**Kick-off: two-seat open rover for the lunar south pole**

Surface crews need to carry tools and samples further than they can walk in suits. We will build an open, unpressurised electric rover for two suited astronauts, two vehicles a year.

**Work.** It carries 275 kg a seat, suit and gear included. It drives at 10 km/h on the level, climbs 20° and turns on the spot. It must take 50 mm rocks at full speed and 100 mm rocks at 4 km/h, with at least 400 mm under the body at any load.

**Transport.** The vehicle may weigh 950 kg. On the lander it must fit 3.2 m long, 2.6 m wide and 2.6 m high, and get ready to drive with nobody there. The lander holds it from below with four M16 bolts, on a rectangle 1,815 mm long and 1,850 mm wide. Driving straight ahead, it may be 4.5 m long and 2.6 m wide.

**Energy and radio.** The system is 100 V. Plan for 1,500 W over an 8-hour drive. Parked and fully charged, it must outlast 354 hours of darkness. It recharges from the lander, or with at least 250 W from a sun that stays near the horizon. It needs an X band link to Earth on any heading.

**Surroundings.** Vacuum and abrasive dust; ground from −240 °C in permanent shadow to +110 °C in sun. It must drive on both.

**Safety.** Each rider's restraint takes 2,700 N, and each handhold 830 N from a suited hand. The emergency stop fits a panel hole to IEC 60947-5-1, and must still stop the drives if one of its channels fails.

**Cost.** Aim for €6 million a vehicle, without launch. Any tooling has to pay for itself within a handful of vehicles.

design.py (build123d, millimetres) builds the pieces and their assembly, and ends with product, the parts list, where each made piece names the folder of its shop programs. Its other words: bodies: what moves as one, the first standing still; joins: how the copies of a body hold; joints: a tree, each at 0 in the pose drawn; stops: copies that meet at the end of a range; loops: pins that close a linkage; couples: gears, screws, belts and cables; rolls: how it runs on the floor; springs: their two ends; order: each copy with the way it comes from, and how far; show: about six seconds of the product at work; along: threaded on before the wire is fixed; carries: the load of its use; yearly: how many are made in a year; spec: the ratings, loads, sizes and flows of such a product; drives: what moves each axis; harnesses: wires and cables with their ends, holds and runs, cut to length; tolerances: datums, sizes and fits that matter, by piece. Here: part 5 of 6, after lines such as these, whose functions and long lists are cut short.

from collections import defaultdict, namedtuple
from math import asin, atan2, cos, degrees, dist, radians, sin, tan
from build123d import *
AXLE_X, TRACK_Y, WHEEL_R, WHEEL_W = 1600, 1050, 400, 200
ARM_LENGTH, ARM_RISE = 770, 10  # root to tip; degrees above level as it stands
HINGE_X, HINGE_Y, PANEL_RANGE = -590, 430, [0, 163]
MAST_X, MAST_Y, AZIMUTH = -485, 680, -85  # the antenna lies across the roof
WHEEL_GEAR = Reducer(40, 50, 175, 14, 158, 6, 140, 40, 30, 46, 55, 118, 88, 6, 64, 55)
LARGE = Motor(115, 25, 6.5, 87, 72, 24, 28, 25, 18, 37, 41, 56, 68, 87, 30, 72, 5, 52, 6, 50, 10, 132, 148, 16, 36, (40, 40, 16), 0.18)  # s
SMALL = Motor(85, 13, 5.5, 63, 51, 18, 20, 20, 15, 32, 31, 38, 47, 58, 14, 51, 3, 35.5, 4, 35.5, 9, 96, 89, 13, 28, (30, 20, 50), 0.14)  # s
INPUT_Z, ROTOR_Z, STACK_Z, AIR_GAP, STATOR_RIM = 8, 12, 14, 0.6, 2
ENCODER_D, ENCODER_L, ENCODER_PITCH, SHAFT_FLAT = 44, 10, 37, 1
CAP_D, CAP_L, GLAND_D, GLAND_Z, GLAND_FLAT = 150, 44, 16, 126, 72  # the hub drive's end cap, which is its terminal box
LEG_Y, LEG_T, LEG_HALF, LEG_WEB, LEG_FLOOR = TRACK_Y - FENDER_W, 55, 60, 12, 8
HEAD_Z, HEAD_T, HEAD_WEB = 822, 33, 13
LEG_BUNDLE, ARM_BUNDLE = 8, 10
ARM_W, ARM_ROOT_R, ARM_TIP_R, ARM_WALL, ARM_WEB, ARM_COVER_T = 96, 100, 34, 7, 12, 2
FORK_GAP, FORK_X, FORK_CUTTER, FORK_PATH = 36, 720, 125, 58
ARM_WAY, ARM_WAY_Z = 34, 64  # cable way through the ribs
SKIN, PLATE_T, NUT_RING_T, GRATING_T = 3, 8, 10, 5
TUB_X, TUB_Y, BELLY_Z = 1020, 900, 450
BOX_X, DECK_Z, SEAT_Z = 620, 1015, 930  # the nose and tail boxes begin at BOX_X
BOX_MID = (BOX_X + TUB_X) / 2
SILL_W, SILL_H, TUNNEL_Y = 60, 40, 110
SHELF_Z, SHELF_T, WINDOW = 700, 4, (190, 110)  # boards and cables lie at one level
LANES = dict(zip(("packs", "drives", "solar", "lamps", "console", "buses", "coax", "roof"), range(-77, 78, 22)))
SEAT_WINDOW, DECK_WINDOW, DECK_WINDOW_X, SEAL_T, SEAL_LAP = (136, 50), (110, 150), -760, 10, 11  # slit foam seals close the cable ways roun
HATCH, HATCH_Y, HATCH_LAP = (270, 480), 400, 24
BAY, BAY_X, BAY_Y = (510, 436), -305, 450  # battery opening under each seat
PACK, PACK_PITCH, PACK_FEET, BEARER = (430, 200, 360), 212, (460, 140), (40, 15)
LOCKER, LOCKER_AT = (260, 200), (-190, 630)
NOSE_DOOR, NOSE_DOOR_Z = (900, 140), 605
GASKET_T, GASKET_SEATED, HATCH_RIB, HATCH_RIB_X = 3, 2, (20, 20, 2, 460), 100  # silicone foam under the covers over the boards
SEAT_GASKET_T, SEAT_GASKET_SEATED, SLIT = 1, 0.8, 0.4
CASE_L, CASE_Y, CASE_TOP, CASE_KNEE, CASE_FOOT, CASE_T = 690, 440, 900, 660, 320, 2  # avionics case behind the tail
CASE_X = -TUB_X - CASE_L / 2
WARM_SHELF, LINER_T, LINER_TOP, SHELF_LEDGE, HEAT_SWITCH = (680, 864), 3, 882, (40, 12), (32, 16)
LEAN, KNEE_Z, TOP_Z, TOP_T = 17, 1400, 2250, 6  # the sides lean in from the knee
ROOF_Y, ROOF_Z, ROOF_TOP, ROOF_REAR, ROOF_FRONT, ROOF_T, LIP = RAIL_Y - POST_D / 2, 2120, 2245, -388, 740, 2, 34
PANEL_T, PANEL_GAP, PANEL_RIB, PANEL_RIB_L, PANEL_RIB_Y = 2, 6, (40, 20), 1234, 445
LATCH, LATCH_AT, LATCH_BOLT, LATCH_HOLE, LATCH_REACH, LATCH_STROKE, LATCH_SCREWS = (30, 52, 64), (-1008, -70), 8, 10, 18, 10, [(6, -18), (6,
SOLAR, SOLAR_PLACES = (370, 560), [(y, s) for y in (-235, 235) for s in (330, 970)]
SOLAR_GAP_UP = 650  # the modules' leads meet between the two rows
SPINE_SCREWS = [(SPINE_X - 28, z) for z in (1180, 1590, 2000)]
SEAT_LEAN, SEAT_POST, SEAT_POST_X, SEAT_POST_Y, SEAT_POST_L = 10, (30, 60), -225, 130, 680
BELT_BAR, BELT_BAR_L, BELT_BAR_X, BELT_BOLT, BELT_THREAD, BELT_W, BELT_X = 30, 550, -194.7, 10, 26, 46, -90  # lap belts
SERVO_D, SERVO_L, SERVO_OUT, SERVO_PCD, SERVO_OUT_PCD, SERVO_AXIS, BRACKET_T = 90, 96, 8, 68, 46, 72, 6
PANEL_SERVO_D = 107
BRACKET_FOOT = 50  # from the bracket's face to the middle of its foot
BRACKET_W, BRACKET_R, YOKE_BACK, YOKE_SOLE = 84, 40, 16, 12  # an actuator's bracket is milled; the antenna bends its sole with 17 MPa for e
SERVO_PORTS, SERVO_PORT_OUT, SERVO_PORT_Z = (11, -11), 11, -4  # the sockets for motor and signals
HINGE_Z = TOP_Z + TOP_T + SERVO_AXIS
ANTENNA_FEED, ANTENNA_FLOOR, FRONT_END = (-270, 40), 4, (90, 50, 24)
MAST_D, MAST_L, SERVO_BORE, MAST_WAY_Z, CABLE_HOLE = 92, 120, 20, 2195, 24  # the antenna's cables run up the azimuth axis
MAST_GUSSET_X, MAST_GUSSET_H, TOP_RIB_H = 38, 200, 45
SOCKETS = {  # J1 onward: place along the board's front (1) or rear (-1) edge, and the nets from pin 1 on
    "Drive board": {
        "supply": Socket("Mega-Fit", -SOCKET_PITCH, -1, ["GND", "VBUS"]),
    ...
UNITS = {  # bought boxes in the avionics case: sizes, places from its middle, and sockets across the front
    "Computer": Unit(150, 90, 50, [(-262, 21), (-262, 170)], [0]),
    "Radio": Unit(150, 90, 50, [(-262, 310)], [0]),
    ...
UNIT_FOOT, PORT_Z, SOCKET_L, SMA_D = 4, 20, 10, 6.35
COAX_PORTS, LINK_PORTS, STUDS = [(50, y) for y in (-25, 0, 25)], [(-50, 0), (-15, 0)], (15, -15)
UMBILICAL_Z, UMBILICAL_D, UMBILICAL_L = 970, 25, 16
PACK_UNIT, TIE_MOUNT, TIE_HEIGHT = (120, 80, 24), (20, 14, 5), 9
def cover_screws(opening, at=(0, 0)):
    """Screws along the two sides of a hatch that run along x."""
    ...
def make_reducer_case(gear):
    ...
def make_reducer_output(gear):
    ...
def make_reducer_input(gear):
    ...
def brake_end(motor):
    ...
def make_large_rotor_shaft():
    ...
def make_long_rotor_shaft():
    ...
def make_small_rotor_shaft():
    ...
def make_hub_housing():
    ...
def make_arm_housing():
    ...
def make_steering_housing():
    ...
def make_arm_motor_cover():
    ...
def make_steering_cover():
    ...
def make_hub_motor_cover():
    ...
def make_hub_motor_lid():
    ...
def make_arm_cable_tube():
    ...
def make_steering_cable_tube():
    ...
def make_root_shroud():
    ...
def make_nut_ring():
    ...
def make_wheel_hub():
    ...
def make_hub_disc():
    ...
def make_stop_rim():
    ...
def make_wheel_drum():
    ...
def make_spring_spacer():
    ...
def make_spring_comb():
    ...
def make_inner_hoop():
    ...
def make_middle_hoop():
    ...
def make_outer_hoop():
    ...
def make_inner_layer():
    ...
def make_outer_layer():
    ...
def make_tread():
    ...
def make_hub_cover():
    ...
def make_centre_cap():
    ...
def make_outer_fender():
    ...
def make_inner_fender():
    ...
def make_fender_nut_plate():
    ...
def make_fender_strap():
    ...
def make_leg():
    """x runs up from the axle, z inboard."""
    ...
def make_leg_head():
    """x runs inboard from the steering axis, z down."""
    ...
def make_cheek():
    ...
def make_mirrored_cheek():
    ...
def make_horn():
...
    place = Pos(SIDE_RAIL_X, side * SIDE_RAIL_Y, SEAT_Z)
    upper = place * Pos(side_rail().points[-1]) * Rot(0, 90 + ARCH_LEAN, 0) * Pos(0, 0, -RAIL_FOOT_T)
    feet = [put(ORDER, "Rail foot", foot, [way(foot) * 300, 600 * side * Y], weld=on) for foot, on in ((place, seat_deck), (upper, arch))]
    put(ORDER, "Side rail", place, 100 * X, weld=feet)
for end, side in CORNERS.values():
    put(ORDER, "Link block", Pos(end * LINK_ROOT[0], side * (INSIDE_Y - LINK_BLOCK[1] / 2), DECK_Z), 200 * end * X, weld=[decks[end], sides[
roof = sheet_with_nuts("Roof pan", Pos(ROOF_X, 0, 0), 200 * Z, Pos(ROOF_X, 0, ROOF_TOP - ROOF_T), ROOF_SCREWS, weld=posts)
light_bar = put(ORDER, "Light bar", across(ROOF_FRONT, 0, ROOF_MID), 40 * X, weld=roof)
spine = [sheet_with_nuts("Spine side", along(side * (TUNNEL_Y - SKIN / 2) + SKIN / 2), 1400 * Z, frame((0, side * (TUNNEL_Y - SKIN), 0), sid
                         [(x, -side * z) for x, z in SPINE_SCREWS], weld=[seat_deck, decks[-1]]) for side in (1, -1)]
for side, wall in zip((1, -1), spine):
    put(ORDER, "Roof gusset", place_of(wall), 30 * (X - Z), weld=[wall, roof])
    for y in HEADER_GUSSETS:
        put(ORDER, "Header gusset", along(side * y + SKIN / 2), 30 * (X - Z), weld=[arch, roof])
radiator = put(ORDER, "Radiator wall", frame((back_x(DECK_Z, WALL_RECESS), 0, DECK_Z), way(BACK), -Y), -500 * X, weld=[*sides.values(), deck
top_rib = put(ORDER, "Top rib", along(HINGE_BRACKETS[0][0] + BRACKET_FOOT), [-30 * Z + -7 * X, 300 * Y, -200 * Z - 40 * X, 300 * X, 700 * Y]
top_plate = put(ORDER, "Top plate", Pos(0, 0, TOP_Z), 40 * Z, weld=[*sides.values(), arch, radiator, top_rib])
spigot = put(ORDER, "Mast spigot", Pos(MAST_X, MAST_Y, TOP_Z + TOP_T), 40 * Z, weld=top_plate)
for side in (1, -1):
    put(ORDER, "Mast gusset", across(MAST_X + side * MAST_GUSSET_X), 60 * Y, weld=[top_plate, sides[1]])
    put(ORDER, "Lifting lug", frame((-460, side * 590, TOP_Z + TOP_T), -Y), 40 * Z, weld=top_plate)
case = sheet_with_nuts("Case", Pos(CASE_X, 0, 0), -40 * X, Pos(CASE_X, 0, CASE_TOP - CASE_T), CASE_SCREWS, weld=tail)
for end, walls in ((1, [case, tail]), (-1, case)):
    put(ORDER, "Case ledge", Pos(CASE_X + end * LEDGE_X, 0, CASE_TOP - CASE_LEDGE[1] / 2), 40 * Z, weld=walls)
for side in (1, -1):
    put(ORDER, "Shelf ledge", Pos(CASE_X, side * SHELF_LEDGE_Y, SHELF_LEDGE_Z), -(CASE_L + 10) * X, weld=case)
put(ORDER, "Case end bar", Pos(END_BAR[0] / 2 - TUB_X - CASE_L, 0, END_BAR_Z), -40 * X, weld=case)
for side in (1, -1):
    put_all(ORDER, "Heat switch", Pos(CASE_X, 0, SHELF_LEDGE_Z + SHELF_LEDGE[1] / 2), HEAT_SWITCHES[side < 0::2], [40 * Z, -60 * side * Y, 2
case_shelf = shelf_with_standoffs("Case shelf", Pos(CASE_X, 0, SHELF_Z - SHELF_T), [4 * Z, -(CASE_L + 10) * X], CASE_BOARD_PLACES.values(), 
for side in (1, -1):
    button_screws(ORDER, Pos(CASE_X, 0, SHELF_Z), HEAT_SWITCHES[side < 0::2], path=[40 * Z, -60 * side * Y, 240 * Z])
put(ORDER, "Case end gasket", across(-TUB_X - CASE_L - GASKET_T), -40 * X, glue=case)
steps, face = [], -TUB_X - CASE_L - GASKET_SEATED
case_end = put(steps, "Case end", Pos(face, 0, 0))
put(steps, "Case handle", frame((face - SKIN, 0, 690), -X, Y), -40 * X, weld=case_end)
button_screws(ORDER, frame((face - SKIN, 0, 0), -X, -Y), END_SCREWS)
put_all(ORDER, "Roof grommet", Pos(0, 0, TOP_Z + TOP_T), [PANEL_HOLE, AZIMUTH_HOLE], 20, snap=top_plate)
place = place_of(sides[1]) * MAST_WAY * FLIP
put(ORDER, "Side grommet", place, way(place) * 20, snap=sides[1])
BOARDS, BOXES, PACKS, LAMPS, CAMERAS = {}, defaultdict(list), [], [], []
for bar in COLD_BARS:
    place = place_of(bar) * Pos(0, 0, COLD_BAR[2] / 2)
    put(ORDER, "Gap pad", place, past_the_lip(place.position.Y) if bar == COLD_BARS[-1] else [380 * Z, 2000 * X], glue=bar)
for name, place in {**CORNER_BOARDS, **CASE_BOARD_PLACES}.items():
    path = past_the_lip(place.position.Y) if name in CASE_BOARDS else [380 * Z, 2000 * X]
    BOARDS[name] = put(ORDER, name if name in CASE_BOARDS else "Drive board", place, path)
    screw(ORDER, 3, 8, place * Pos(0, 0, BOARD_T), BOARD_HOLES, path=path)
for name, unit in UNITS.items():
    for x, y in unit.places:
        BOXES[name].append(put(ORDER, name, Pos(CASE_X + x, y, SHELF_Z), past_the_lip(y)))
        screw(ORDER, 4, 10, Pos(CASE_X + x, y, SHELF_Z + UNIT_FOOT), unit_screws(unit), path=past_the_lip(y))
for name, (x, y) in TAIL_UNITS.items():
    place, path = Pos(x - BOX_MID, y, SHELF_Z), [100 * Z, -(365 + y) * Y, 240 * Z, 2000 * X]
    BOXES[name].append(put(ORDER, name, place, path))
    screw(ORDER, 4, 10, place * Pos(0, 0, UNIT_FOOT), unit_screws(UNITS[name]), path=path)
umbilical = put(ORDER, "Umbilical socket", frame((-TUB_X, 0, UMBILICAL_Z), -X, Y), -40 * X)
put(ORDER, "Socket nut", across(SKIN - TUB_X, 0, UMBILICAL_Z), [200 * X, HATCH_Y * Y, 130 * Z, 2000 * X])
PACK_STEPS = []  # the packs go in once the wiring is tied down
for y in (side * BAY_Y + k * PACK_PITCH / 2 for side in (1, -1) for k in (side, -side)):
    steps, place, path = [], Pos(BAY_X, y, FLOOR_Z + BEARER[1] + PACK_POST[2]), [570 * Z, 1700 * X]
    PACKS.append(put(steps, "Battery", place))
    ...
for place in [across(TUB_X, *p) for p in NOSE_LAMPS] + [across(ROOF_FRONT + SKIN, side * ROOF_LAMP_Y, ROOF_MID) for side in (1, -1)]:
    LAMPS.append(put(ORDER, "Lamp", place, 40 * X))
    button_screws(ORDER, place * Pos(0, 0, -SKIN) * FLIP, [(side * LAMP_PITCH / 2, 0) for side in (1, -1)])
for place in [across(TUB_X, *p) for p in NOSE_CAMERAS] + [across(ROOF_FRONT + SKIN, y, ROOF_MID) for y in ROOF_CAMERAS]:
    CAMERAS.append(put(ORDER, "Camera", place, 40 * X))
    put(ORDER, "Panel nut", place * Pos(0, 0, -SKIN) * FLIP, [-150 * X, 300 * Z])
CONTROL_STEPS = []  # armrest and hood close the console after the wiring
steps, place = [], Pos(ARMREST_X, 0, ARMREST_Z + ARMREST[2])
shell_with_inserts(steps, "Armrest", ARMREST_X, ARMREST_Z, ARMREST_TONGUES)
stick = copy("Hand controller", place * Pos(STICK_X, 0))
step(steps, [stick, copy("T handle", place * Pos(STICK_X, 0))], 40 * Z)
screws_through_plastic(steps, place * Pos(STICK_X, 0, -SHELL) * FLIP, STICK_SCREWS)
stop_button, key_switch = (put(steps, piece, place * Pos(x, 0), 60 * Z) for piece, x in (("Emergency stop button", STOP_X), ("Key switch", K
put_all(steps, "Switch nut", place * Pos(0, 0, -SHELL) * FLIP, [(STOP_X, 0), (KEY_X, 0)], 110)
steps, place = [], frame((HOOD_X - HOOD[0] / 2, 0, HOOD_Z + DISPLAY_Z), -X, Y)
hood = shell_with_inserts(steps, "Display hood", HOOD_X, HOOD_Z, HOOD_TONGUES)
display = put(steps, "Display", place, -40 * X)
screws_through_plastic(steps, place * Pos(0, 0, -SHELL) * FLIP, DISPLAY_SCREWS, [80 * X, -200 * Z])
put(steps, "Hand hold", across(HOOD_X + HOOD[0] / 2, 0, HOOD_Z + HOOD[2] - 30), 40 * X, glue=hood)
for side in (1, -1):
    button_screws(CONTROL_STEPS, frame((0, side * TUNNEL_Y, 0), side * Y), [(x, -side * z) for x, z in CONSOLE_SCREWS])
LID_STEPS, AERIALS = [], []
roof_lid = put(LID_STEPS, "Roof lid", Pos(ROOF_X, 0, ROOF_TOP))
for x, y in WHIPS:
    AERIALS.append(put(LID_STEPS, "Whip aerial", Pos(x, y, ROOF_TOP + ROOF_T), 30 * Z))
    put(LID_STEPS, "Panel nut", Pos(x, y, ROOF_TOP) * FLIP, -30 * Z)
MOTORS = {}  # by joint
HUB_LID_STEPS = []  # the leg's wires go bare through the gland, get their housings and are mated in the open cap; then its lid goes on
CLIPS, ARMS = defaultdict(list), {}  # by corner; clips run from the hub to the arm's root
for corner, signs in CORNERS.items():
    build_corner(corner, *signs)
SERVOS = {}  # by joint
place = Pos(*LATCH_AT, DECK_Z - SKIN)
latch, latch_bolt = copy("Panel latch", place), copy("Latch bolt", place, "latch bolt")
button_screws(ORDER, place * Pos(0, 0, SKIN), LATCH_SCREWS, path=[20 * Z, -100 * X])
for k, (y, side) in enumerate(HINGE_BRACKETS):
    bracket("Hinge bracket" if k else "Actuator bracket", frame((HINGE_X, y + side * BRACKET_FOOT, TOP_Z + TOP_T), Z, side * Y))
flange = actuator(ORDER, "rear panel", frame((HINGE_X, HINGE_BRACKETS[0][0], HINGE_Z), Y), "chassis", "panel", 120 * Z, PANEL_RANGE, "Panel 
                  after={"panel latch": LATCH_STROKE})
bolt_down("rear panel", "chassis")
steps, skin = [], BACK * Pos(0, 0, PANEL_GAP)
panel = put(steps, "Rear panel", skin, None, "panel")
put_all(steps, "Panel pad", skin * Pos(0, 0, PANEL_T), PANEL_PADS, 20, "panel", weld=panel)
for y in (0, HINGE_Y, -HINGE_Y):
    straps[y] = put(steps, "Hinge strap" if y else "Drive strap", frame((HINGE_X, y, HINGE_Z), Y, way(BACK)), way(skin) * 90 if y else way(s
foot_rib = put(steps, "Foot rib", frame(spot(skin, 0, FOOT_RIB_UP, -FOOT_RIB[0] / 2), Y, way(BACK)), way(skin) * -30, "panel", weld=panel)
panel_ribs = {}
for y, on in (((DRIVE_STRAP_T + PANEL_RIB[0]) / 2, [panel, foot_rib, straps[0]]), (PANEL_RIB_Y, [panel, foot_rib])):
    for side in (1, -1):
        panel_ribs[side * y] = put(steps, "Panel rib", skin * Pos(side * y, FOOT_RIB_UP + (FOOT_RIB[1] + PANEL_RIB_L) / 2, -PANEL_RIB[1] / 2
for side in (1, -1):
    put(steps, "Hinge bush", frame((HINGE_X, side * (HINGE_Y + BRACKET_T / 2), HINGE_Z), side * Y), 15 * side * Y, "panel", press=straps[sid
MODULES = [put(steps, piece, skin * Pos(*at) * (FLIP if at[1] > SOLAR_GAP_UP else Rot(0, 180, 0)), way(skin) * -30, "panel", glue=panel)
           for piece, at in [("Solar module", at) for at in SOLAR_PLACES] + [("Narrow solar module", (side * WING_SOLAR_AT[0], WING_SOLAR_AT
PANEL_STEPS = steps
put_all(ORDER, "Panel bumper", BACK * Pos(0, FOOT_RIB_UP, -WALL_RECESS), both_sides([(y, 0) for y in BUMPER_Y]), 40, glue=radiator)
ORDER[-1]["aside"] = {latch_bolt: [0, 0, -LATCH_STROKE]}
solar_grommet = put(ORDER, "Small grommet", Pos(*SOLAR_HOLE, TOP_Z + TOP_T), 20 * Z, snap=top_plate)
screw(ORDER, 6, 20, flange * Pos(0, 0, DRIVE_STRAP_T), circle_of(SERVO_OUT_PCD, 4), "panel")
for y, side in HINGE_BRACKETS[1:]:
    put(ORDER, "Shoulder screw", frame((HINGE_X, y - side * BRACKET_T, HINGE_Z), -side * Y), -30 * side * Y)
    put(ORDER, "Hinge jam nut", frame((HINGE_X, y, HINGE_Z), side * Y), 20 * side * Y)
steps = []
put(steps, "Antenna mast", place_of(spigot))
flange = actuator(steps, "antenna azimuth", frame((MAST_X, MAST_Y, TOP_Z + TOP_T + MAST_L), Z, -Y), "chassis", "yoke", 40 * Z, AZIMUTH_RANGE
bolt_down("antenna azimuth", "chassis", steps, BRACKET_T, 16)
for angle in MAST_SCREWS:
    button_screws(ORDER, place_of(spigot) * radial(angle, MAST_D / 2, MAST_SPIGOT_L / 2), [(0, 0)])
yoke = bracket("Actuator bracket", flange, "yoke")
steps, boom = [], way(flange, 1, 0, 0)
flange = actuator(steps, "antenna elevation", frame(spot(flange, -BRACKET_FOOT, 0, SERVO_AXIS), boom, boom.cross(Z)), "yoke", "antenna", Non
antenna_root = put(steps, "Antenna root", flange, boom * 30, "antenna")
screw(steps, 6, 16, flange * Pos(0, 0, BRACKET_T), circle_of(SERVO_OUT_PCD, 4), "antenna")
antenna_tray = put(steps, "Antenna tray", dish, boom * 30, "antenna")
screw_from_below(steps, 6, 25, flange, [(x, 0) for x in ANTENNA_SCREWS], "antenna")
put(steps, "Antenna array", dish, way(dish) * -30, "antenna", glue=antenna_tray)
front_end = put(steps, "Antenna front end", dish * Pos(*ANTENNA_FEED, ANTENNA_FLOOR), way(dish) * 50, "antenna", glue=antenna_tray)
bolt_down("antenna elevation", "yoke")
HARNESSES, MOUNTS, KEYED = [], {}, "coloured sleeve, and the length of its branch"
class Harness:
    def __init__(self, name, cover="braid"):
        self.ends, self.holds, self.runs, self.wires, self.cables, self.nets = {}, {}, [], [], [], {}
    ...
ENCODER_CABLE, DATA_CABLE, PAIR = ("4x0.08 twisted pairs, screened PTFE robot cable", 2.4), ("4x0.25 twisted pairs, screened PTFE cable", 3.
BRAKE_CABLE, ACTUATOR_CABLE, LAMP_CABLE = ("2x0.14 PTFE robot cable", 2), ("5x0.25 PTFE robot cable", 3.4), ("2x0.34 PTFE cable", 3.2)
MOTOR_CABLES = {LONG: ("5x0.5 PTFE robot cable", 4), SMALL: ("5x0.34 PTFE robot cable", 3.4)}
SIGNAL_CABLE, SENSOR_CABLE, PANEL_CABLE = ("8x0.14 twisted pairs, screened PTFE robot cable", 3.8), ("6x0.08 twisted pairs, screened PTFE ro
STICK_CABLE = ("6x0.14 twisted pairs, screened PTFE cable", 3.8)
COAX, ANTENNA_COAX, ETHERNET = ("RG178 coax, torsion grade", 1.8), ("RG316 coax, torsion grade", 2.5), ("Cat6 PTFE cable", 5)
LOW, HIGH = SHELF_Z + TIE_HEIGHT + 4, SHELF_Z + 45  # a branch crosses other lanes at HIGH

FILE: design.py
def motor_leads(h, joint, drive):
    """Pads of the windings with their Pt1000, of the brake and of the encoder."""
    motor = drive.motor
    pads = (h.end(f"{joint} motor", drive.windings, "solder", (motor.lead_r, 0, STACK_Z + motor.stack + motor.winding), (0, 0, 1)),
            h.end(f"{joint} brake", drive.brake, "solder", (0, -ENCODER_D / 2 - 4, brake_end(motor)), (0, 0, 1)),
            h.end(f"{joint} encoder", drive.encoder, "solder", (10, 19.6, ENCODER_L / 2), (1, 0, 0), (0, 0, 1)))
    for key in pads:
        h.ends[key]["after"] = drive.encoder
    return pads


def through_grommet(h, joint, drive, plug, amps, brake_amps):
    """The three cables of a steering or arm drive."""
    motor, place, (phases, brake, encoder) = drive.motor, drive.place, motor_leads(h, joint, drive)
    outlet = h.hold(spot(place, motor.exit_r, 0, motor.end_z - 2), way(place), by=drive.outlet)
    h.run(phases, spot(place, motor.lead_r, 0, motor.back_z + 10), outlet, cover=False)
    h.run(brake, outlet, cover=False)
    h.run(encoder, outlet, cover=False)
    h.cable(plug, phases, MOTOR_CABLES[motor], amps, red=(7, 1), white=(9, 2), black=(11, 3), grey=(5, 4), pink=(6, 5))
    h.cable(plug, brake, BRAKE_CABLE, brake_amps, orange=(8, 1), blue=(10, 2))
    h.cable(plug, encoder, ENCODER_CABLE, brown=(1, 1), white=(2, 2), green=(3, 3), yellow=(4, 4))
    return outlet


def wheel_phases(h, a, b):
    h.wire(a, b, 16, 5.8, red=(1, 1), white=(2, 2), black=(3, 3), orange=(4, 4), grey=(5, 5), brown=(6, 6))


def axis_signals(h, a, b):
    h.cable(a, b, SIGNAL_CABLE, brown=(1, 1), white=(2, 2), green=(3, 3), yellow=(4, 4), grey=(5, 5), pink=(6, 6), red=(7, 7, 0.6), blue=(8, 8, 0.6))

def limb_harnesses(corner, end, side):
    """From the board into the arm, from there across the knuckle, and inside the hub: they part under the arm's cover and under the hub's lid."""
    limb, knuckle, inside = (Harness(f"{corner} {part}".capitalize()) for part in ("limb", "knuckle", "hub"))
    at = lambda x, y, z: Vector(end * x, side * y, z)
    hub, king, root = (MOTORS[f"{corner} {joint}"] for joint in ("wheel", "steering", "arm"))
    beam, sockets = place_of(ARMS[corner]), SOCKETS["Drive board"]

    def pair(key, socket, near, far, body, place, point):
        nets = sockets[socket].nets
        for h, other, out in ((near, far, -1), (far, near, 1)):
            h.inline(key, nets, f"{sockets[socket].family} 2x{len(nets) // 2}", f"{corner} {body}", spot(place, *point), way(place, out, 0, 0), way(place, 0, 1, 0), other)
        return key

    in_arm = [pair(key, socket, limb, knuckle, "arm", beam, (sum(ARM_CLIPS[1:]) / 2, y, ARM_WAY_Z + 7))
              for key, socket, y in (("wheel power", "motor 1", -22), ("wheel signals", "axis 1", 19), ("steering", "axis 2", 0))]
    in_hub = [pair(key, socket, inside, knuckle, "leg", hub.place, (5, y, GLAND_Z)) for key, socket, y in (("hub power", "motor 1", 12), ("hub signals", "axis 1", -8))]

    tie, plugs = limb.tie(shelves[end], at(670, 570, SHELF_Z), Y), []
    for socket in ("motor 1", "axis 1", "axis 2", "axis 3"):
        plugs.append(limb.plug(corner, socket))
        limb.threaded(plugs[-1])
        limb.run(tie, spot(place_of(BOARDS[corner]), sockets[socket].x, 140, 4) + 35 * side * Y, plugs[-1])
    limb.run(through_grommet(limb, "arm", root, plugs[3], 3, 0.8), at(740, 670, 780), tie)
    clips = [limb.clip(name, ARM_BUNDLE) for name in CLIPS[corner][4:]]
    limb.run(*clips, cover="white tape")
    limb.run(clips[1], spot(beam, 50, 0, ARM_WAY_Z + 6), spot(beam, 12, 0, ARM_WAY_Z - 10), *[spot(root.place, z=z) for z in range(-100, 221, 80)], at(740, 640, 840), tie, cover=False)

    # Up the leg, along the steering axis, across the knuckle's pivot and along the arm's axis: each joint twists or bends a long free stretch.
    gland = knuckle.hold(spot(hub.place, GLAND_FLAT + 5, 0, GLAND_Z), way(hub.place, 1, 0, 0), by=hub.outlet)
    *on_leg, on_arm = [knuckle.clip(name, LEG_BUNDLE) for name in CLIPS[corner][:4]]
    fork = lambda z: [spot(beam, ARM_LENGTH, 0, z), spot(beam, FORK_X - 30, 0, z + 4), spot(beam, FORK_X - 115, 0, ARM_WAY_Z + 8)]
    knuckle.run(gland, *on_leg[:2], at(AXLE_X, LEG_Y - LEG_T - 12, HEAD_Z - 4), on_leg[2], cover="white tape")
    knuckle.run(on_leg[2], at(AXLE_X, TRACK_Y - 14, HEAD_Z + 18), spot(king.place, z=-40), spot(king.place, z=SMALL.end_z + 5), *fork(ARM_W / 2 - 4), on_arm, cover=False)
    knuckle.run(through_grommet(knuckle, "steering", king, in_arm[2], 1.5, 0.3), *fork(ARM_W / 2 + 6), on_arm, cover=False)
    for key in in_arm:
        limb.run(clips[0], key, cover=False)
        knuckle.run(on_arm, key, cover=False)
    for key in in_hub:
        knuckle.run(gland, key, cover=False)
    for h, near, far in ((limb, plugs, in_arm), (knuckle, in_arm, in_hub)):
        wheel_phases(h, near[0], far[0])
        axis_signals(h, near[1], far[1])
    limb.cable(plugs[2], in_arm[2], MOTOR_CABLES[SMALL], 1.5, red=(7, 7), white=(9, 9), black=(11, 11), orange=(8, 8), blue=(10, 10))
    limb.cable(plugs[2], in_arm[2], SENSOR_CABLE, brown=(1, 1), white=(2, 2), green=(3, 3), yellow=(4, 4), grey=(5, 5), pink=(6, 6))

    phases, brake, encoder = motor_leads(inside, "wheel", hub)
    inside.ends[phases]["pitch"] = 2.2
    branch = inside.hold(spot(hub.place, LARGE.lead_r, 0, brake_end(LARGE) - 10), way(hub.place), by="glue", on=hub.brake)
    inside.run(phases, branch, cover=False)
    for key, points in ((in_hub[0], [(30, 28, 120), (-28, 32, 122)]), (in_hub[1], [(30, -22, 120), (-22, -24, 122)])):
        inside.run(branch, *[spot(hub.place, *p) for p in points], key, cover=False)
    inside.run(in_hub[1], brake, cover=False)
    inside.run(in_hub[1], encoder, cover=False)
    wheel_phases(inside, in_hub[0], phases)
    inside.wire(in_hub[1], encoder, 26, 0.05, brown=(1, 1), white=(2, 2), green=(3, 3), yellow=(4, 4))
    inside.wire(in_hub[1], phases, 26, 0.01, grey=(5, 7), pink=(6, 8))
    inside.wire(in_hub[1], brake, 26, 0.6, red=(7, 1), blue=(8, 2))


for corner, signs in CORNERS.items():
    limb_harnesses(corner, *signs)


def case_tie(h, x, y, along=Y):
    return h.tie(case_shelf, (CASE_X + x, y, SHELF_Z), along)


def front_port(h, key, box, by, y=0):
    unit = UNITS[box.rpartition("-")[0]]
    h.end(key, box, by, (unit.length / 2 + SOCKET_L, y, PORT_Z), (1, 0, 0))
    h.ends[key]["keyed"] = KEYED
    return key


def to_packs(h, start, name, by, dy, z):
    """Up the seat wall and out to the four packs; gives their ends in the order of PACKS."""
    ends = {round(place_of(pack).position.Y): h.end(f"pack {k} {name}", pack, by, (PACK_UNIT[0] / 2 + SOCKET_L, dy, PACK[2] + PACK_UNIT[2] / 2), (1, 0, 0)) for k, pack in enumerate(PACKS, 1)}
    for key in ends.values():
        h.ends[key]["after"] = pack_screws[-1]
    for side in (1, -1):
        ties = [h.tie(seat_wall, (-SKIN / 2, side * y, z), side * Y, -X) for y in (200, 420)]
        h.run(start, (-70, h.holds[start]["at"][1] + side * 25, z - 70), (-14, side * 130, z - 5), *ties)
        for tie, y in zip(ties, (BAY_Y - PACK_PITCH // 2, BAY_Y + PACK_PITCH // 2)):
            h.run(tie, ends[side * y])
    return list(ends.values())


def to_umbilical(h, start, y):
    cups = h.end("umbilical", umbilical, "solder", (y, 0, -UMBILICAL_L), (0, 0, -1))
    h.run(start, h.tie(tail, (SKIN - TUB_X, 7 * y, 860), Z, X), cups)
    return cups


def to_corners(h, lane, socket, x, z):
    plugs = {}
    for corner, (end, side) in CORNERS.items():
        plugs[corner], mouth = h.plug(corner, socket), spot(place_of(BOARDS[corner]), SOCKETS["Drive board"][socket].x)
        start = lane[0 if end < 0 else -1]
        y = h.holds[start]["at"][1]
        over_lanes = [(-940, y + side * 25, z)] if end < 0 and y * side < 0 else []
        h.run(start, *over_lanes, (end * 940, side * 110, z), h.tie(shelves[end], (end * x, side * 230, SHELF_Z), Y), (end * (x - 5), mouth.Y - side * 45, z - 15), plugs[corner])
    return plugs


h = Harness("Battery", "orange braid")
source, lane = h.plug("Power board", "packs"), h.lane(LANES["packs"], -200)
h.run(source, case_tie(h, 295, -230), (-1052, -110, LOW), *lane)
for k, pack in enumerate(to_packs(h, lane[-1], "power", "Mega-Fit 2x1", -20, 850), 1):
    h.wire(source, pack, 12, 7, red=(k + 5, 2), black=(k, 1))
shore, diode = to_umbilical(h, lane[0], -5), front_port(h, "blocking diode", BOXES["Blocking diode"][0], "Mega-Fit 2x1")
h.run(lane[1], diode)
h.nets[diode] = ["SHORE_IN", "SHORE"]
h.wire(source, shore, 12, 12, black=(5, 1))
h.wire(diode, shore, 12, 12, red=(1, 2))
h.wire(source, diode, 12, 12, red=(10, 2))

h = Harness("Drive supply", "orange braid")
source, lane, tie = h.plug("Power board", "drives"), h.lane(LANES["drives"], TUB_X), case_tie(h, 268, -190)
h.run(source, tie, (-1082, -92, LOW), *lane)
plugs = [*to_corners(h, lane, "supply", 955, HIGH).values(), h.plug("Drive board", "supply")]
h.run(tie, (-1110, -60, HIGH + 10), (-1110, 150, HIGH + 10), plugs[-1])
for k, plug in enumerate(plugs, 1):
    h.wire(source, plug, 12, 12 if k < 5 else 1, red=(k + 6, 2), black=(k, 1))
dump = front_port(h, "braking resistor", BOXES["Braking resistor"][0], "Mega-Fit 2x1")
h.run(lane[1], dump)
h.wire(source, dump, 12, 11.9, red=(12, 2), blue=(6, 1))

h = Harness("Bus", "grey braid")
source, lane, tie = h.plug("Control board", "buses"), h.lane(LANES["buses"], TUB_X), case_tie(h, 205, LANES["buses"], X)
h.run(source, tie, *lane)
plugs, fifth = to_corners(h, lane, "data", 982, HIGH + 18), h.plug("Drive board", "data")
h.run(tie, (-1085, 110, HIGH), case_tie(h, 285, 290), fifth)
chain = [fifth] + [plugs[corner] for corner in ("rear left", "front left", "front right", "rear right")]
h.cable(source, fifth, DATA_CABLE, yellow=(9, 1), green=(2, 2), brown=(10, 3), white=(3, 4))
for a, b in zip(chain, chain[1:]):
    h.cable(a, b, DATA_CABLE, yellow=(5, 1), green=(6, 2), brown=(7, 3), white=(8, 4))
h.cable(chain[-1], source, PAIR, yellow=(5, 8), green=(6, 1))
chain = to_packs(h, lane[3], "data", "Micro-Fit 2x4", 20, 885)
h.nets.update(dict.fromkeys(chain, 2 * ["PACK_H", "PACK_L", "WAKE+", "WAKE-"]))
h.cable(source, chain[0], PAIR, yellow=(12, 1), green=(5, 2))
for a, b in zip(chain, chain[1:]):
    h.cable(a, b, DATA_CABLE, yellow=(5, 1), green=(6, 2), brown=(7, 3), white=(8, 4))
lock = h.end("key switch", key_switch, "M8 4", (0, 0, -45 - SOCKET_L), (0, 0, -1))
h.run(lane[4], (150, -20, 780), *[h.tie(console[1], (120, SKIN - TUNNEL_Y, z), Z, Y) for z in (900, 1080)], lock)
h.cable(chain[-1], lock, PAIR, brown=(7, 1), white=(8, 3))
h.wire(source, lock, 24, 0.01, violet=(7, 2), grey=(14, 4))
h.cable(chain[-1], source, PAIR, yellow=(5, 11), green=(6, 4))
shore = to_umbilical(h, lane[0], 5)
h.cable(chain[0], shore, PAIR, brown=(3, 3), white=(4, 4))
h.wire(source, shore, 24, 0.01, orange=(13, 5), black=(6, 6))

h = Harness("Console")
source, lane = h.plug("Control board", "console"), h.lane(LANES["console"], 60)
ties = [h.tie(console[0], (x, TUNNEL_Y - SKIN, z), Vector(*heading), -Y) for x, z, heading in ((160, 900, Z), (160, 1130, Z), (250, 1215, X + Z), (650, 1520, X + Z))]
grip = h.end("hand controller", stick, "M8 6", (0, 0, -30 - SOCKET_L), (0, 0, -1))
button = h.end("stop button", stop_button, "M12 4", (0, 0, -44 - SOCKET_L), (0, 0, -1))
screen = h.end("display", display, "M8 4", (0, 0, -SOCKET_L), (0, 0, -1))
h.run(source, case_tie(h, 260, LANES["console"], X), *lane, *ties, (725, 50, 1640), screen)
h.run(ties[1], grip)
h.run(ties[1], button)
h.cable(source, grip, STICK_CABLE, brown=(2, 1), white=(8, 2), blue=(1, 3), black=(9, 4), grey=(7, 5), pink=(14, 6))
h.cable(source, button, DATA_CABLE, 0.3, brown=(11, 1), white=(4, 2), blue=(10, 3), black=(3, 4))
h.cable(source, screen, DATA_CABLE, 0.4, brown=(13, 1), white=(12, 2), blue=(6, 3), black=(5, 4))


def over_roof(h, y):
    return [(-470, y, ROOF_Z + 20), *[h.tie(roof, (x, y, ROOF_Z + ROOF_T)) for x in range(-290, 500, 260)]]


h = Harness("Lamp")
source, lane = h.plug("Control board", "lamps"), h.lane(LANES["lamps"], TUB_X)
h.run(source, case_tie(h, 212, -75), (-1110, -16, LOW), *lane)
overhead = over_roof(h, -30)
h.run(lane[0], (-790, -20, 780), *h.riser("lamps"), *overhead)
for k, lamp in enumerate(LAMPS, 1):
    side, plug = (-1) ** (k + 1), h.end(f"lamp {k}", lamp, "M8 3", (0, 0, -SOCKET_L), (0, 0, -1))
    if k < 3:
        h.run(lane[-1], (965, side * 40, 780), *[h.tie(nose, (TUB_X - SKIN, side * y, 810), Y, -X) for y in (160, 420)], (930, side * 535, 855), plug)
    else:
        h.run(overhead[-1], (560, side * 60 - 30, ROOF_Z + 30), h.tie(roof, (570, side * 190, ROOF_Z + ROOF_T), Y), plug)
    h.cable(source, plug, LAMP_CABLE, 0.9, brown=(k + 6, 1), blue=(k, 3))
plug = h.end("panel latch", latch, "M8 4", (LATCH_SCREWS[0][0], 0, -LATCH[2] - SOCKET_L), (0, 0, -1))
h.run(lane[0], (-935, -30, 770), (-985, -65, 840), plug)
h.cable(source, plug, DATA_CABLE, 0.3, brown=(11, 1), white=(12, 2), blue=(5, 3), black=(6, 4))

h, door = Harness("Solar", "white sleeve"), Harness("Rear panel", "white sleeve")  # they part on the panel's inner face
source, lane, face = h.plug("Power board", "solar"), h.lane(LANES["solar"], -900), place_of(panel)
below_hinge, uphill = face * Pos(-SOLAR_NOTCH_Y, 0), way(face, 0, 1, 0)
for near, far, out in ((h, door, uphill), (door, h, -uphill)):
    pair = near.inline("solar", h.nets[source], "M12 4", "panel", spot(below_hinge, 0, 1130, -TIE_HEIGHT), out, Y, far)
under_top = [h.tie(top_plate, (SOLAR_HOLE[0], y, TOP_Z), Y, -Z) for y in (-220, -470)]
h.run(source, case_tie(h, 240, -140), (-1100, -50, LOW), *lane, (-830, -40, 780), *h.riser("solar"), *under_top,
      h.hold((*SOLAR_HOLE, TOP_Z + TOP_T - 2), Z, by=solar_grommet), (HINGE_X + 12, SOLAR_HOLE[1] - 8, HINGE_Z + 12), spot(below_hinge, 0, 1320, -10),
      h.tie(panel, spot(below_hinge, 0, 1230), uphill, -way(face)), pair)
h.wire(source, pair, 20, 2.3, black=(1, 1), blue=(2, 2), red=(3, 3), orange=(4, 4))
on_panel = lambda x, up, *along: door.hold(spot(face, x, up, -2.5), way(face, *along, 0), by="glue", on=panel)
row = {x: on_panel(x, SOLAR_GAP_UP, 1, 0) for x in (525, 350, 120, -125, -350, -525)}
row.update({x: door.hold(spot(face, x, SOLAR_GAP_UP, -PANEL_RIB[1] - 2.5), way(face, 1, 0, 0), by="glue", on=rib) for x, rib in panel_ribs.items()})
door.run(pair, door.tie(panel, spot(below_hinge, 0, 1030), uphill, -way(face)), *[on_panel(-SOLAR_NOTCH_Y, up, 0, 1) for up in (900, 770)], *[row[x] for x in sorted(row, reverse=True)])
panel_mount = list(MOUNTS)[-1]
chain = [door.end(f"module {k}", module, "lead", (0, SOLAR[1] / 2 - 15, 7), (0, 1, 0), (1, 0, 0)) for k, module in enumerate(MODULES, 1)]
for module, x in zip(chain, (-125, -125, 350, 350, -525, 525)):
    door.run(row[x], module)
for k, string in enumerate((chain[:2] + chain[4:5], chain[2:4] + chain[5:]), 1):
    taps = ["GND", f"STRING{k}A", f"STRING{k}B", f"SOLAR{k}"]
    door.nets.update({module: taps[j:j + 2] for j, module in enumerate(string)})
    for a, b in zip(string, string[1:]):
        door.wire(a, b, 20, 2.3, white=(2, 1))
    door.wire(pair, string[0], 20, 2.3, black=(k, 1))
    door.wire(pair, string[-1], 20, 2.3, red=(k + 2, 2))


def up_the_mast(h, x, side):
    """Along the top plate, out through the side, up the hollow azimuth axis and out to one side of the yoke."""
    foot, shift = place_of(yoke) * Pos(BRACKET_FOOT, 0), way(place_of(yoke), 0, 4 * side, 0)
    return [*[h.tie(top_plate, (x, y, TOP_Z), Y, -Z) for y in (220, 440)], Vector(MAST_X, inside_y(MAST_WAY_Z), MAST_WAY_Z) + shift, Vector(MAST_X, MAST_Y, TOP_Z + 20) + shift,
            spot(foot, z=-10) + shift, h.tie(yoke, spot(foot, 0, side * 35, YOKE_SOLE), way(foot, 0, side, 0), move=[way(foot, 0, 50 * side, 0)])]


h = Harness("Roof drives")
lane, tie = h.lane(LANES["roof"], -900), case_tie(h, -75, 205)
riser, mast_way = h.riser("roof"), up_the_mast(h, -530, -1)
h.run(tie, case_tie(h, 0, 150, X), case_tie(h, 190, 150, X), (-1075, 105, LOW + 12), *lane, (-830, 75, 780), *riser, *mast_way[:2])
h.run(*mast_way[1:], cover=False)
last_ties = [h.tie(top_plate, (PANEL_HOLE[0], -150, TOP_Z), Y, -Z), h.tie(top_plate, (AZIMUTH_HOLE[0], 570, TOP_Z + TOP_T), Y, move=[50 * Z]), mast_way[-1]]
h.run(riser[-1], (-500, 10, TOP_Z - 130), (PANEL_HOLE[0], -70, TOP_Z - TOP_RIB_H - 15), last_ties[0])
h.run(mast_way[1], (*AZIMUTH_HOLE, TOP_Z + 3), last_ties[1], cover="white tape")
for axis, (joint, last) in enumerate(zip(SERVOS, last_ties), 1):
    plug, r = h.plug("Drive board", f"axis {axis}"), (SERVO_D if axis > 1 else PANEL_SERVO_D) / 2 + SERVO_PORT_OUT
    power, signals = (h.end(f"{joint} {name}", SERVOS[joint], by, (r, y, SERVO_PORT_Z), (0, 0, -1))
                      for name, by, y in zip(("power", "signals"), ("push-pull 5", "push-pull 6") if axis > 1 else ("M12 power 4", "M12 8"), SERVO_PORTS))
    h.run(plug, tie)
    for key, y in zip((power, signals), SERVO_PORTS):
        round_the_yoke = [spot(place_of(SERVOS[joint]), *p) for p in ((75, 55, 10), (r + 10, 45 + y, -60))]
        h.run(last, *([(PANEL_HOLE[0] + y / 3, PANEL_HOLE[1], TOP_Z + 3)], [], round_the_yoke)[axis - 1], key, cover=False)
    if axis == 1:
        phases = h.plug("Drive board", "motor 1")
        h.run(phases, tie)
        h.cable(phases, power, PANEL_CABLE, 1, red=(4, 1), white=(5, 2), black=(6, 3))
        axis_signals(h, plug, signals)
    else:
        h.cable(plug, power, ACTUATOR_CABLE, 1, red=(7, 1), white=(9, 2), black=(11, 3), orange=(8, 4), blue=(10, 5))
        h.cable(plug, signals, SENSOR_CABLE, brown=(1, 1), white=(2, 2), green=(3, 3), yellow=(4, 4), grey=(5, 5), pink=(6, 6))

HOSTS = [*BOXES["Computer"], *BOXES["Radio"]]
h = Harness("Coax", "ties")
lane, tie, ports = h.lane(LANES["coax"], TUB_X), case_tie(h, 20, 100, X), []
for k, host in enumerate(HOSTS, 1):
    for j, (x, y) in enumerate(COAX_PORTS[:2 if k == 1 else 3], 1):
        ports.append(h.end(f"host {k} port {j}", host, "SMA", (x, y, UNITS["Radio"].height + SOCKET_L), (0, 0, 1)))
        h.run(ports[-1], spot(place_of(host), x + 60, y, 110), tie, cover=False)
riser, overhead, mast_way = h.riser("coax"), over_roof(h, 30), up_the_mast(h, -480, 1)
h.run(tie, case_tie(h, 190, 100, X), *lane)
h.run(lane[0], (-850, 55, 765), *riser, *overhead)
heads = [h.end(name.lower(), name, "SMA", (0, 0, -14 - SOCKET_L), (0, 0, -1)) for name in CAMERAS + AERIALS]
heads.append(h.end("antenna", front_end, "SMA", (0, 0, FRONT_END[2] + SOCKET_L), (0, 0, 1)))
for side, head in zip((1, -1), heads):
    h.run(lane[-1], (960, 55 + side * 15, 830), h.tie(nose, (TUB_X - SKIN, side * 240, 920), Y, -X), (950, side * 350, 895), head, cover=False)
for head in heads[2:5]:
    h.run(overhead[-1], head, cover=False)
tie = h.tie(roof, (620, 300, ROOF_Z + ROOF_T), X + Y)
h.run(overhead[-1], (600, 140, ROOF_Z + 40), tie)
for head in heads[5:7]:
    h.run(tie, head, cover=False)
h.run(riser[-1], *mast_way, spot(place_of(front_end), -50, 0, 130), heads[-1], cover=False)
for port, head in zip(ports, heads):
    h.cable(port, head, *((ANTENNA_COAX, 0.8) if head == heads[-1] else (COAX, 0.2)))

h = Harness("Host", None)
source, ties = h.plug("Control board", "hosts"), [case_tie(h, -100, y) for y in (100, 250)]
plugs = [front_port(h, host.lower(), host, "M12 5") for host in HOSTS]
h.run(source, plugs[0])
h.run(source, *ties, plugs[2])
h.run(ties[0], plugs[1])
h.cable(source, plugs[0], DATA_CABLE, 0.9, red=(7, 2), black=(1, 3), white=(8, 4), blue=(2, 5))  # CANopen pin order
h.cable(source, plugs[1], DATA_CABLE, 0.9, red=(10, 2), black=(4, 3), white=(9, 4), blue=(3, 5))
h.cable(source, plugs[2], PAIR, 1.5, red=(11, 2), black=(5, 3))
heater = front_port(h, "heater", BOXES["Survival heater"][0], "Micro-Fit 2x1")
h.run(source, heater)
h.wire(source, heater, 22, 1.5, red=(12, 2), black=(6, 1))

for name, hosts, port in zip(("Radio link", "Computer link"), (HOSTS[1:], HOSTS[:2]), LINK_PORTS):
    h = Harness(name, None)
    plugs = [h.end(host.lower(), host, "M12 8", (*port, UNITS["Radio"].height + SOCKET_L), (0, 0, 1)) for host in hosts]
    h.run(*plugs)
    h.cable(*plugs, ETHERNET)

h = Harness("Converter", None)
source, control, ties = h.plug("Power board", "units"), h.plug("Control board", "supply"), [case_tie(h, -100, y) for y in (-325, -225)]
regulator, coil = front_port(h, "regulator", BOXES["Charge regulator"][0], "Mini-Fit 2x2"), front_port(h, "coil", BOXES["Contactor"][0], "Deutsch 2", -10)
inlet, outlet = front_port(h, "converter in", BOXES["Converter"][0], "Mini-Fit 2x1", -20), front_port(h, "converter out", BOXES["Converter"][0], "Mega-Fit 2x1", 20)
h.run(source, regulator)
h.run(source, *ties, control)
h.run(ties[1], coil)
h.run(ties[1], inlet)
h.run(control, outlet)
h.wire(source, regulator, 18, 4.6, red=(5, 3), black=(1, 1), white=(7, 4), blue=(3, 2))
h.wire(source, inlet, 18, 2.5, red=(6, 2), black=(2, 1))
h.wire(control, outlet, 16, 9, red=(4, 2), black=(1, 1))
h.wire(control, coil, 22, 0.3, yellow=(2, 2), blue=(5, 1))
h.wire(control, source, 22, 0.01, yellow=(3, 8), violet=(6, 4))

h = Harness("Contactor", None)
source = h.plug("Power board", "contactor")
for pin, y in enumerate(STUDS, 1):
    lug = h.end(f"stud {pin}", BOXES["Contactor"][0], "ring M5", (0, y, UNITS["Contactor"].height), (1, 0, 0), (0, 0, 1))
    h.run(source, lug)
    h.wire(source, lug, 10, 25, red=(pin, 1))

for mount, move in MOUNTS.items():
    step(PANEL_STEPS if mount in BODIES["panel"] else ORDER, [mount], move)
for harness in HARNESSES:
    harness["after"] = panel_mount if harness["name"] == door.name else mount  # the panel is wired on the bench

# ---------------------------------------------------------------- covers and seats go on over the wiring
for end, piece in ((1, "Nose seal"), (-1, "Tail seal")):
    put(ORDER, piece, across(end * (BOX_X + SKIN + SEAL_T / 2) - SEAL_T / 2, 0, SHELF_Z), [120 * Z, 190 * end * X, HATCH_Y * Y, 230 * Z, 2000 * X], glue=[box_walls[end], shelves[end]])
put(ORDER, "Seat seal", across(SKIN / 2, 0, SHELF_Z), [1000 * Z, 1200 * Y], glue=[seat_wall, trays[1]])
put(ORDER, "Deck seal", Pos(DECK_WINDOW_X, 0, DECK_Z), [150 * Z, 500 * X, 300 * Z, 1200 * Y], glue=decks[-1])
ORDER += PACK_STEPS + HUB_LID_STEPS + CONTROL_STEPS
put(ORDER, "Spine front", Pos(), [150 * X, 340 * Y, 1500 * X])
for side in (1, -1):
    button_screws(ORDER, frame((0, side * (TUNNEL_Y + SKIN), 0), side * Y), [(x, -side * z) for x, z in SPINE_SCREWS])
for corner, name in ARMS.items():
    lid, body = place_of(name) * Pos(0, 0, ARM_W), corner + " arm"
    put(ORDER, "Arm cover", lid * Pos(0, 0, -ARM_COVER_T), way(lid) * 40, body)
    button_screws(ORDER, lid, ARM_COVER_SCREWS, body)
    put(ORDER, "Root cap", lid, way(lid) * 30, body)
    screw(ORDER, 6, 20, lid * Pos(0, 0, ROOT_CAP_T), ROOT_CAP_SCREWS, body)


def close(piece, place, points, t=SKIN, steps=None, path=None, screw_path=14):
    """A screwed cover; with steps, it has been built up aside."""
    if steps:
        put_group(ORDER, f"{piece.lower()} {len(PLACES[piece])}", steps, path or way(place) * 40)
    else:
        put(ORDER, piece, place, path or way(place) * 40)
    put_all(ORDER, "Cover screw M6x12, lock patch", place * Pos(0, 0, t), points, screw_path)


for end, side in CORNERS.values():
    steps, place, path = [], Pos(end * BOX_MID, side * HATCH_Y, DECK_Z + GASKET_SEATED), [12 * X + 34 * Z, 2200 * X]
    put(ORDER, "Hatch gasket", place * Pos(0, 0, -GASKET_SEATED), path, glue=decks[end])
    lid = put(steps, "Deck hatch", place)
    for x in (HATCH_RIB_X, -HATCH_RIB_X):
        put(steps, "Hatch rib", place * frame((x, 0, -HATCH_RIB[1] / 2), Y), -30 * Z, weld=lid)
    close("Deck hatch", place, hatch_screws(), steps=steps, path=path, screw_path=[18 * Z, 2200 * X])
put(ORDER, "Nose gasket", across(TUB_X, 0, NOSE_DOOR_Z), 40 * X, glue=nose)
close("Nose door", across(TUB_X + GASKET_SEATED, 0, NOSE_DOOR_Z), cover_screws(NOSE_DOOR))
put(ORDER, "Case top blanket", Pos(CASE_X, 0, LINER_TOP), 60 * Z, glue="Case blanket-1")  # taped
put(ORDER, "Case gasket", Pos(CASE_X, 0, CASE_TOP), 30 * Z, glue=case)
close("Case lid", Pos(CASE_X, 0, CASE_TOP + GASKET_SEATED), LID_SCREWS, CASE_T, path=[20 * Z, -100 * X])
steps, place = [], frame((LOCKER_AT[0], TUB_Y + GASKET_SEATED, LOCKER_AT[1]), Y)
put(ORDER, "Locker gasket", place * Pos(0, 0, -GASKET_SEATED), 40 * Y, glue=sides[1])
put(steps, "Hand hold", place * Pos(0, 0, SKIN), 30 * Y, weld=put(steps, "Locker door", place))
close("Locker door", place, cover_screws(LOCKER), steps=steps)
close("Roof lid", place_of(roof_lid), ROOF_SCREWS, ROOF_T, LID_STEPS)
for side in (1, -1):
    steps, place, doorway = [], Pos(BAY_X, side * BAY_Y, SEAT_Z + SEAT_GASKET_SEATED), [600 * X, 1200 * side * Y]
    put(ORDER, "Seat gasket", place * Pos(0, 0, -SEAT_GASKET_SEATED), [40 * Z, *doorway], glue=seat_deck)
    base = put(steps, "Seat base", place)
    for k in (1, -1):
        put(steps, "Seat rail", place * across(0, k * SEAT_POST_Y, -SEAT_POST[0] / 2), -40 * Z, weld=base)
    put(steps, "Seat pan", place * Pos(55, 0, SKIN), 40 * Z, weld=base)
    lean = place * Pos(SEAT_POST_X, 0, SKIN) * Rot(0, -SEAT_LEAN, 0)
    uprights = [put(steps, "Seat post", lean * Pos(0, k * SEAT_POST_Y), 40 * Z, weld=base) for k in (1, -1)]
    for upright in uprights:
        put(steps, "Tube cap", place_of(upright) * Pos(0, 0, SEAT_POST_L), 20 * Z, weld=upright)
    bar = place * frame((BELT_ANCHOR[0], 0, BELT_ANCHOR[1]), Y)
    put(steps, "Belt bar", bar, 120 * Z, weld=[base, *uprights])
    put(steps, "Seat back", lean * Pos(SEAT_POST[0] / 2, 0, SEAT_POST_L - 120), 40 * X, weld=uprights)
    put(steps, "Lap belt", place, 120 * Z)
    for face in (bar, bar * FLIP):
        screw(steps, BELT_BOLT, 25, face * Pos(0, 0, BELT_BAR_L / 2 + SKIN), [(0, 0)])
    close("Seat base", place, cover_screws(BAY)[2:], steps=steps, path=[40 * Z, *doorway], screw_path=[14 * Z, *doorway])
    button_screws(ORDER, place * Pos(0, 0, SKIN), cover_screws(BAY)[:2], path=[200 * Z, 300 * X, *doorway])


def copies(piece, shape):
    return [place * shape for place in PLACES[piece]]


if __name__ == "__main__":
    assembly = Compound(children=[
        *copies("Belly", make_belly()),  # Belly
        *copies("Right side", make_right_side()),  # Right side
        *copies("Left side", make_left_side()),  # Left side
        *copies("Corner plate", make_corner_plate()),  # Corner plate
        *copies("Box wall", make_box_wall()),  # Box wall
        *copies("Seat wall", make_seat_wall()),  # Seat wall
        *copies("Nose plate", make_nose_plate()),  # Nose plate
        *copies("Tail plate", make_tail_plate()),  # Tail plate
        *copies("Nose shield", make_nose_shield()),  # Nose shield
        *copies("Nose corner", make_nose_corner()),  # Nose corner
        *copies("Nose pad", make_nose_pad()),  # Nose pad
        *copies("Hold down", make_hold_down()),  # Hold down
        *copies("Hold down rib", make_hold_down_rib()),  # Hold down rib
        *copies("Nose deck", make_nose_deck()),  # Nose deck
        *copies("Tail deck", make_tail_deck()),  # Tail deck
        *copies("Seat deck", make_seat_deck()),  # Seat deck
        *copies("Deck hatch", make_deck_hatch()),  # Deck hatch
        *copies("Seat base", make_seat_base()),  # Seat base
        *copies("Locker door", make_locker_door()),  # Locker door
        *copies("Nose door", make_nose_door()),  # Nose door
        *copies("Shelf", make_shelf()),  # Shelf
        *copies("Cable tray", make_cable_tray()),  # Cable tray
        *copies("Case", make_case()),  # Case
        *copies("Case lid", make_case_lid()),  # Case lid
        *copies("Case shelf", make_case_shelf()),  # Case shelf
        *copies("Arch", make_arch()),  # Arch
        *copies("Top plate", make_top_plate()),  # Top plate
        *copies("Top rib", make_top_rib()),  # Top rib
        *copies("Mast gusset", make_mast_gusset()),  # Mast gusset
        *copies("Lifting lug", make_lifting_lug()),  # Lifting lug
        *copies("Rail foot", make_rail_foot()),  # Rail foot
        *copies("Post collar", make_post_collar()),  # Post collar
        *copies("Post cap", make_post_cap()),  # Post cap
        *copies("Tube cap", make_tube_cap()),  # Tube cap
        *copies("Nose cleat", make_nose_cleat()),  # Nose cleat
        *copies("Nose rib", make_nose_rib()),  # Nose rib
        *copies("Roof gusset", make_roof_gusset()),  # Roof gusset
        *copies("Header gusset", make_header_gusset()),  # Header gusset
        *copies("Panel pad", make_panel_pad()),  # Panel pad
        *copies("Roof pan", make_roof_pan()),  # Roof pan
        *copies("Roof lid", make_roof_lid()),  # Roof lid
        *copies("Light bar", make_light_bar()),  # Light bar
        *copies("Console side", make_console_side()),  # Console side
        *copies("Console front", make_console_front()),  # Console front
        *copies("Console top", make_console_top()),  # Console top
        *copies("Spine side", make_spine_side()),  # Spine side
        *copies("Spine front", make_spine_front()),  # Spine front
        *copies("Rear panel", make_rear_panel()),  # Rear panel
        *copies("Actuator bracket", make_actuator_bracket()),  # Actuator bracket
        *copies("Hinge bracket", make_hinge_bracket()),  # Hinge bracket
        *copies("Arm cover", make_arm_cover()),  # Arm cover
        *copies("Root shroud", make_root_shroud()),  # Root shroud
        *copies("Grating", make_grating()),  # Grating
        *copies("Radiator wall", make_radiator_wall()),  # Radiator wall
        *copies("Seat pan", make_seat_pan()),  # Seat pan
        *copies("Drive strap", make_drive_strap()),  # Drive strap
        *copies("Hinge strap", make_hinge_strap()),  # Hinge strap
        *copies("Seat back", make_seat_back()),  # Seat back
        *copies("Case end", make_case_end()),  # Case end
        *copies("Sill", make_sill()),  # Sill
        *copies("Floor joist", make_floor_joist()),  # Floor joist
        *copies("Link block", make_link_block()),  # Link block
        *copies("Link clevis", make_link_clevis()),  # Link clevis
        *copies("Belt bar", make_belt_bar()),  # Belt bar
        *copies("Hatch rib", make_hatch_rib()),  # Hatch rib
        *copies("Case ledge", make_case_ledge()),  # Case ledge
        *copies("Shelf ledge", make_shelf_ledge()),  # Shelf ledge
        *copies("Case end bar", make_case_end_bar()),  # Case end bar
        *copies("Cold bar", make_cold_bar()),  # Cold bar
        *copies("Mast spigot", make_mast_spigot()),  # Mast spigot
        *copies("Seat rail", make_seat_rail()),  # Seat rail
        *copies("Nose beam", make_nose_beam()),  # Nose beam
        *copies("Nose slat", make_nose_slat()),  # Nose slat
        *copies("Battery bearer", make_battery_bearer()),  # Battery bearer
        *copies("Seat post", make_seat_post()),  # Seat post
        *copies("Panel rib", make_panel_rib()),  # Panel rib
        *copies("Foot rib", make_foot_rib()),  # Foot rib
        *copies("Antenna mast", make_antenna_mast()),  # Antenna mast
        *copies("Antenna root", make_antenna_root()),  # Antenna root
        *copies("Antenna tray", make_antenna_tray()),  # Antenna tray
        *copies("Root cap", make_root_cap()),  # Root cap
        *copies("Left post", make_left_post()),  # Left post
        *copies("Right post", make_right_post()),  # Right post
        *copies("Side rail", make_side_rail()),  # Side rail
        *copies("Grab handle", make_grab_handle()),  # Grab handle
        *copies("Console rail", make_grab_handle()),  # Console rail
        *copies("Hand hold", make_pull_handle()),  # Hand hold
        *copies("Toe hold", make_pull_handle()),  # Toe hold
        *copies("Case handle", make_pull_handle()),  # Case handle
        *copies("Arm", make_arm()),  # Arm
        *copies("Arm hub", make_arm_hub()),  # Arm hub
        *copies("Spring lever", make_spring_lever()),  # Spring lever
        *copies("Spring seat", make_spring_seat()),  # Spring seat
        *copies("Damper post", make_damper_post()),  # Damper post
        *copies("Leg", make_leg()),  # Leg
        *copies("Leg head", make_leg_head()),  # Leg head
        *copies("Horn", make_horn()),  # Horn
        *copies("Mirrored horn", make_mirrored_horn()),  # Mirrored horn
        *copies("Cheek", make_cheek()),  # Cheek
        *copies("Mirrored cheek", make_mirrored_cheek()),  # Mirrored cheek
        *copies("Link rod", make_link_rod()),  # Link rod
        *copies("Hub housing", make_hub_housing()),  # Hub housing
        *copies("Arm housing", make_arm_housing()),  # Arm housing
        *copies("Steering housing", make_steering_housing()),  # Steering housing
        *copies("Hub motor cover", make_hub_motor_cover()),  # Hub motor cover
        *copies("Hub motor lid", make_hub_motor_lid()),  # Hub motor lid
        *copies("Arm motor cover", make_arm_motor_cover()),  # Arm motor cover
        *copies("Steering motor cover", make_steering_cover()),  # Steering motor cover
        *copies("Large rotor shaft", make_large_rotor_shaft()),  # Large rotor shaft
        *copies("Long rotor shaft", make_long_rotor_shaft()),  # Long rotor shaft
        *copies("Small rotor shaft", make_small_rotor_shaft()),  # Small rotor shaft
        *copies("Wheel hub", make_wheel_hub()),  # Wheel hub
        *copies("Hub disc", make_hub_disc()),  # Hub disc
        *copies("Stop rim", make_stop_rim()),  # Stop rim
        *copies("Hub cover", make_hub_cover()),  # Hub cover
        *copies("Fender nut plate", make_fender_nut_plate()),  # Fender nut plate
        *copies("Arm cable tube", make_arm_cable_tube()),  # Arm cable tube
        *copies("Steering cable tube", make_steering_cable_tube()),  # Steering cable tube
        *copies("Pack post", make_pack_post()),  # Pack post
        *copies("Wheel drum", make_wheel_drum()),  # Wheel drum
        *copies("Spring spacer", make_spring_spacer()),  # Spring spacer
        *copies("Centre cap", make_centre_cap()),  # Centre cap
        *copies("Nut ring", make_nut_ring()),  # Nut ring
        *copies("Pivot pin", make_pivot_pin()),  # Pivot pin
        *copies("Spring comb", make_spring_comb()),  # Spring comb
        *copies("Inner hoop", make_inner_hoop()),  # Inner hoop
        *copies("Middle hoop", make_middle_hoop()),  # Middle hoop
        *copies("Outer hoop", make_outer_hoop()),  # Outer hoop
        *copies("Inner layer", make_inner_layer()),  # Inner layer
        *copies("Outer layer", make_outer_layer()),  # Outer layer
        *copies("Tread", make_tread()),  # Tread
        *copies("Hatch gasket", make_hatch_gasket()),  # Hatch gasket
        *copies("Case gasket", make_case_gasket()),  # Case gasket
        *copies("Case end gasket", make_case_end_gasket()),  # Case end gasket
        *copies("Nose gasket", make_nose_gasket()),  # Nose gasket
        *copies("Locker gasket", make_locker_gasket()),  # Locker gasket
        *copies("Seat gasket", make_seat_gasket()),  # Seat gasket
        *copies("Nose seal", make_wall_seal("Nose seal")),  # Nose seal
        *copies("Seat seal", make_wall_seal("Seat seal")),  # Seat seal
        *copies("Tail seal", make_wall_seal("Tail seal")),  # Tail seal
        *copies("Deck seal", make_deck_seal()),  # Deck seal
        *copies("Inner fender", make_inner_fender()),  # Inner fender
        *copies("Outer fender", make_outer_fender()),  # Outer fender
        *copies("Fender strap", make_fender_strap()),  # Fender strap
        *copies("Armrest", make_armrest()),  # Armrest
        *copies("Display hood", make_display_hood()),  # Display hood
        *copies("Drive board", make_drive_board()),  # Drive board
        *copies("Power board", make_power_board()),  # Power board
        *copies("Control board", make_control_board()),  # Control board
        *copies("Hub reducer case", make_reducer_case(WHEEL_GEAR)),  # Hub reducer case
        *copies("Hub reducer output", make_reducer_output(WHEEL_GEAR)),  # Hub reducer output
        *copies("Hub reducer input", make_reducer_input(WHEEL_GEAR)),  # Hub reducer input
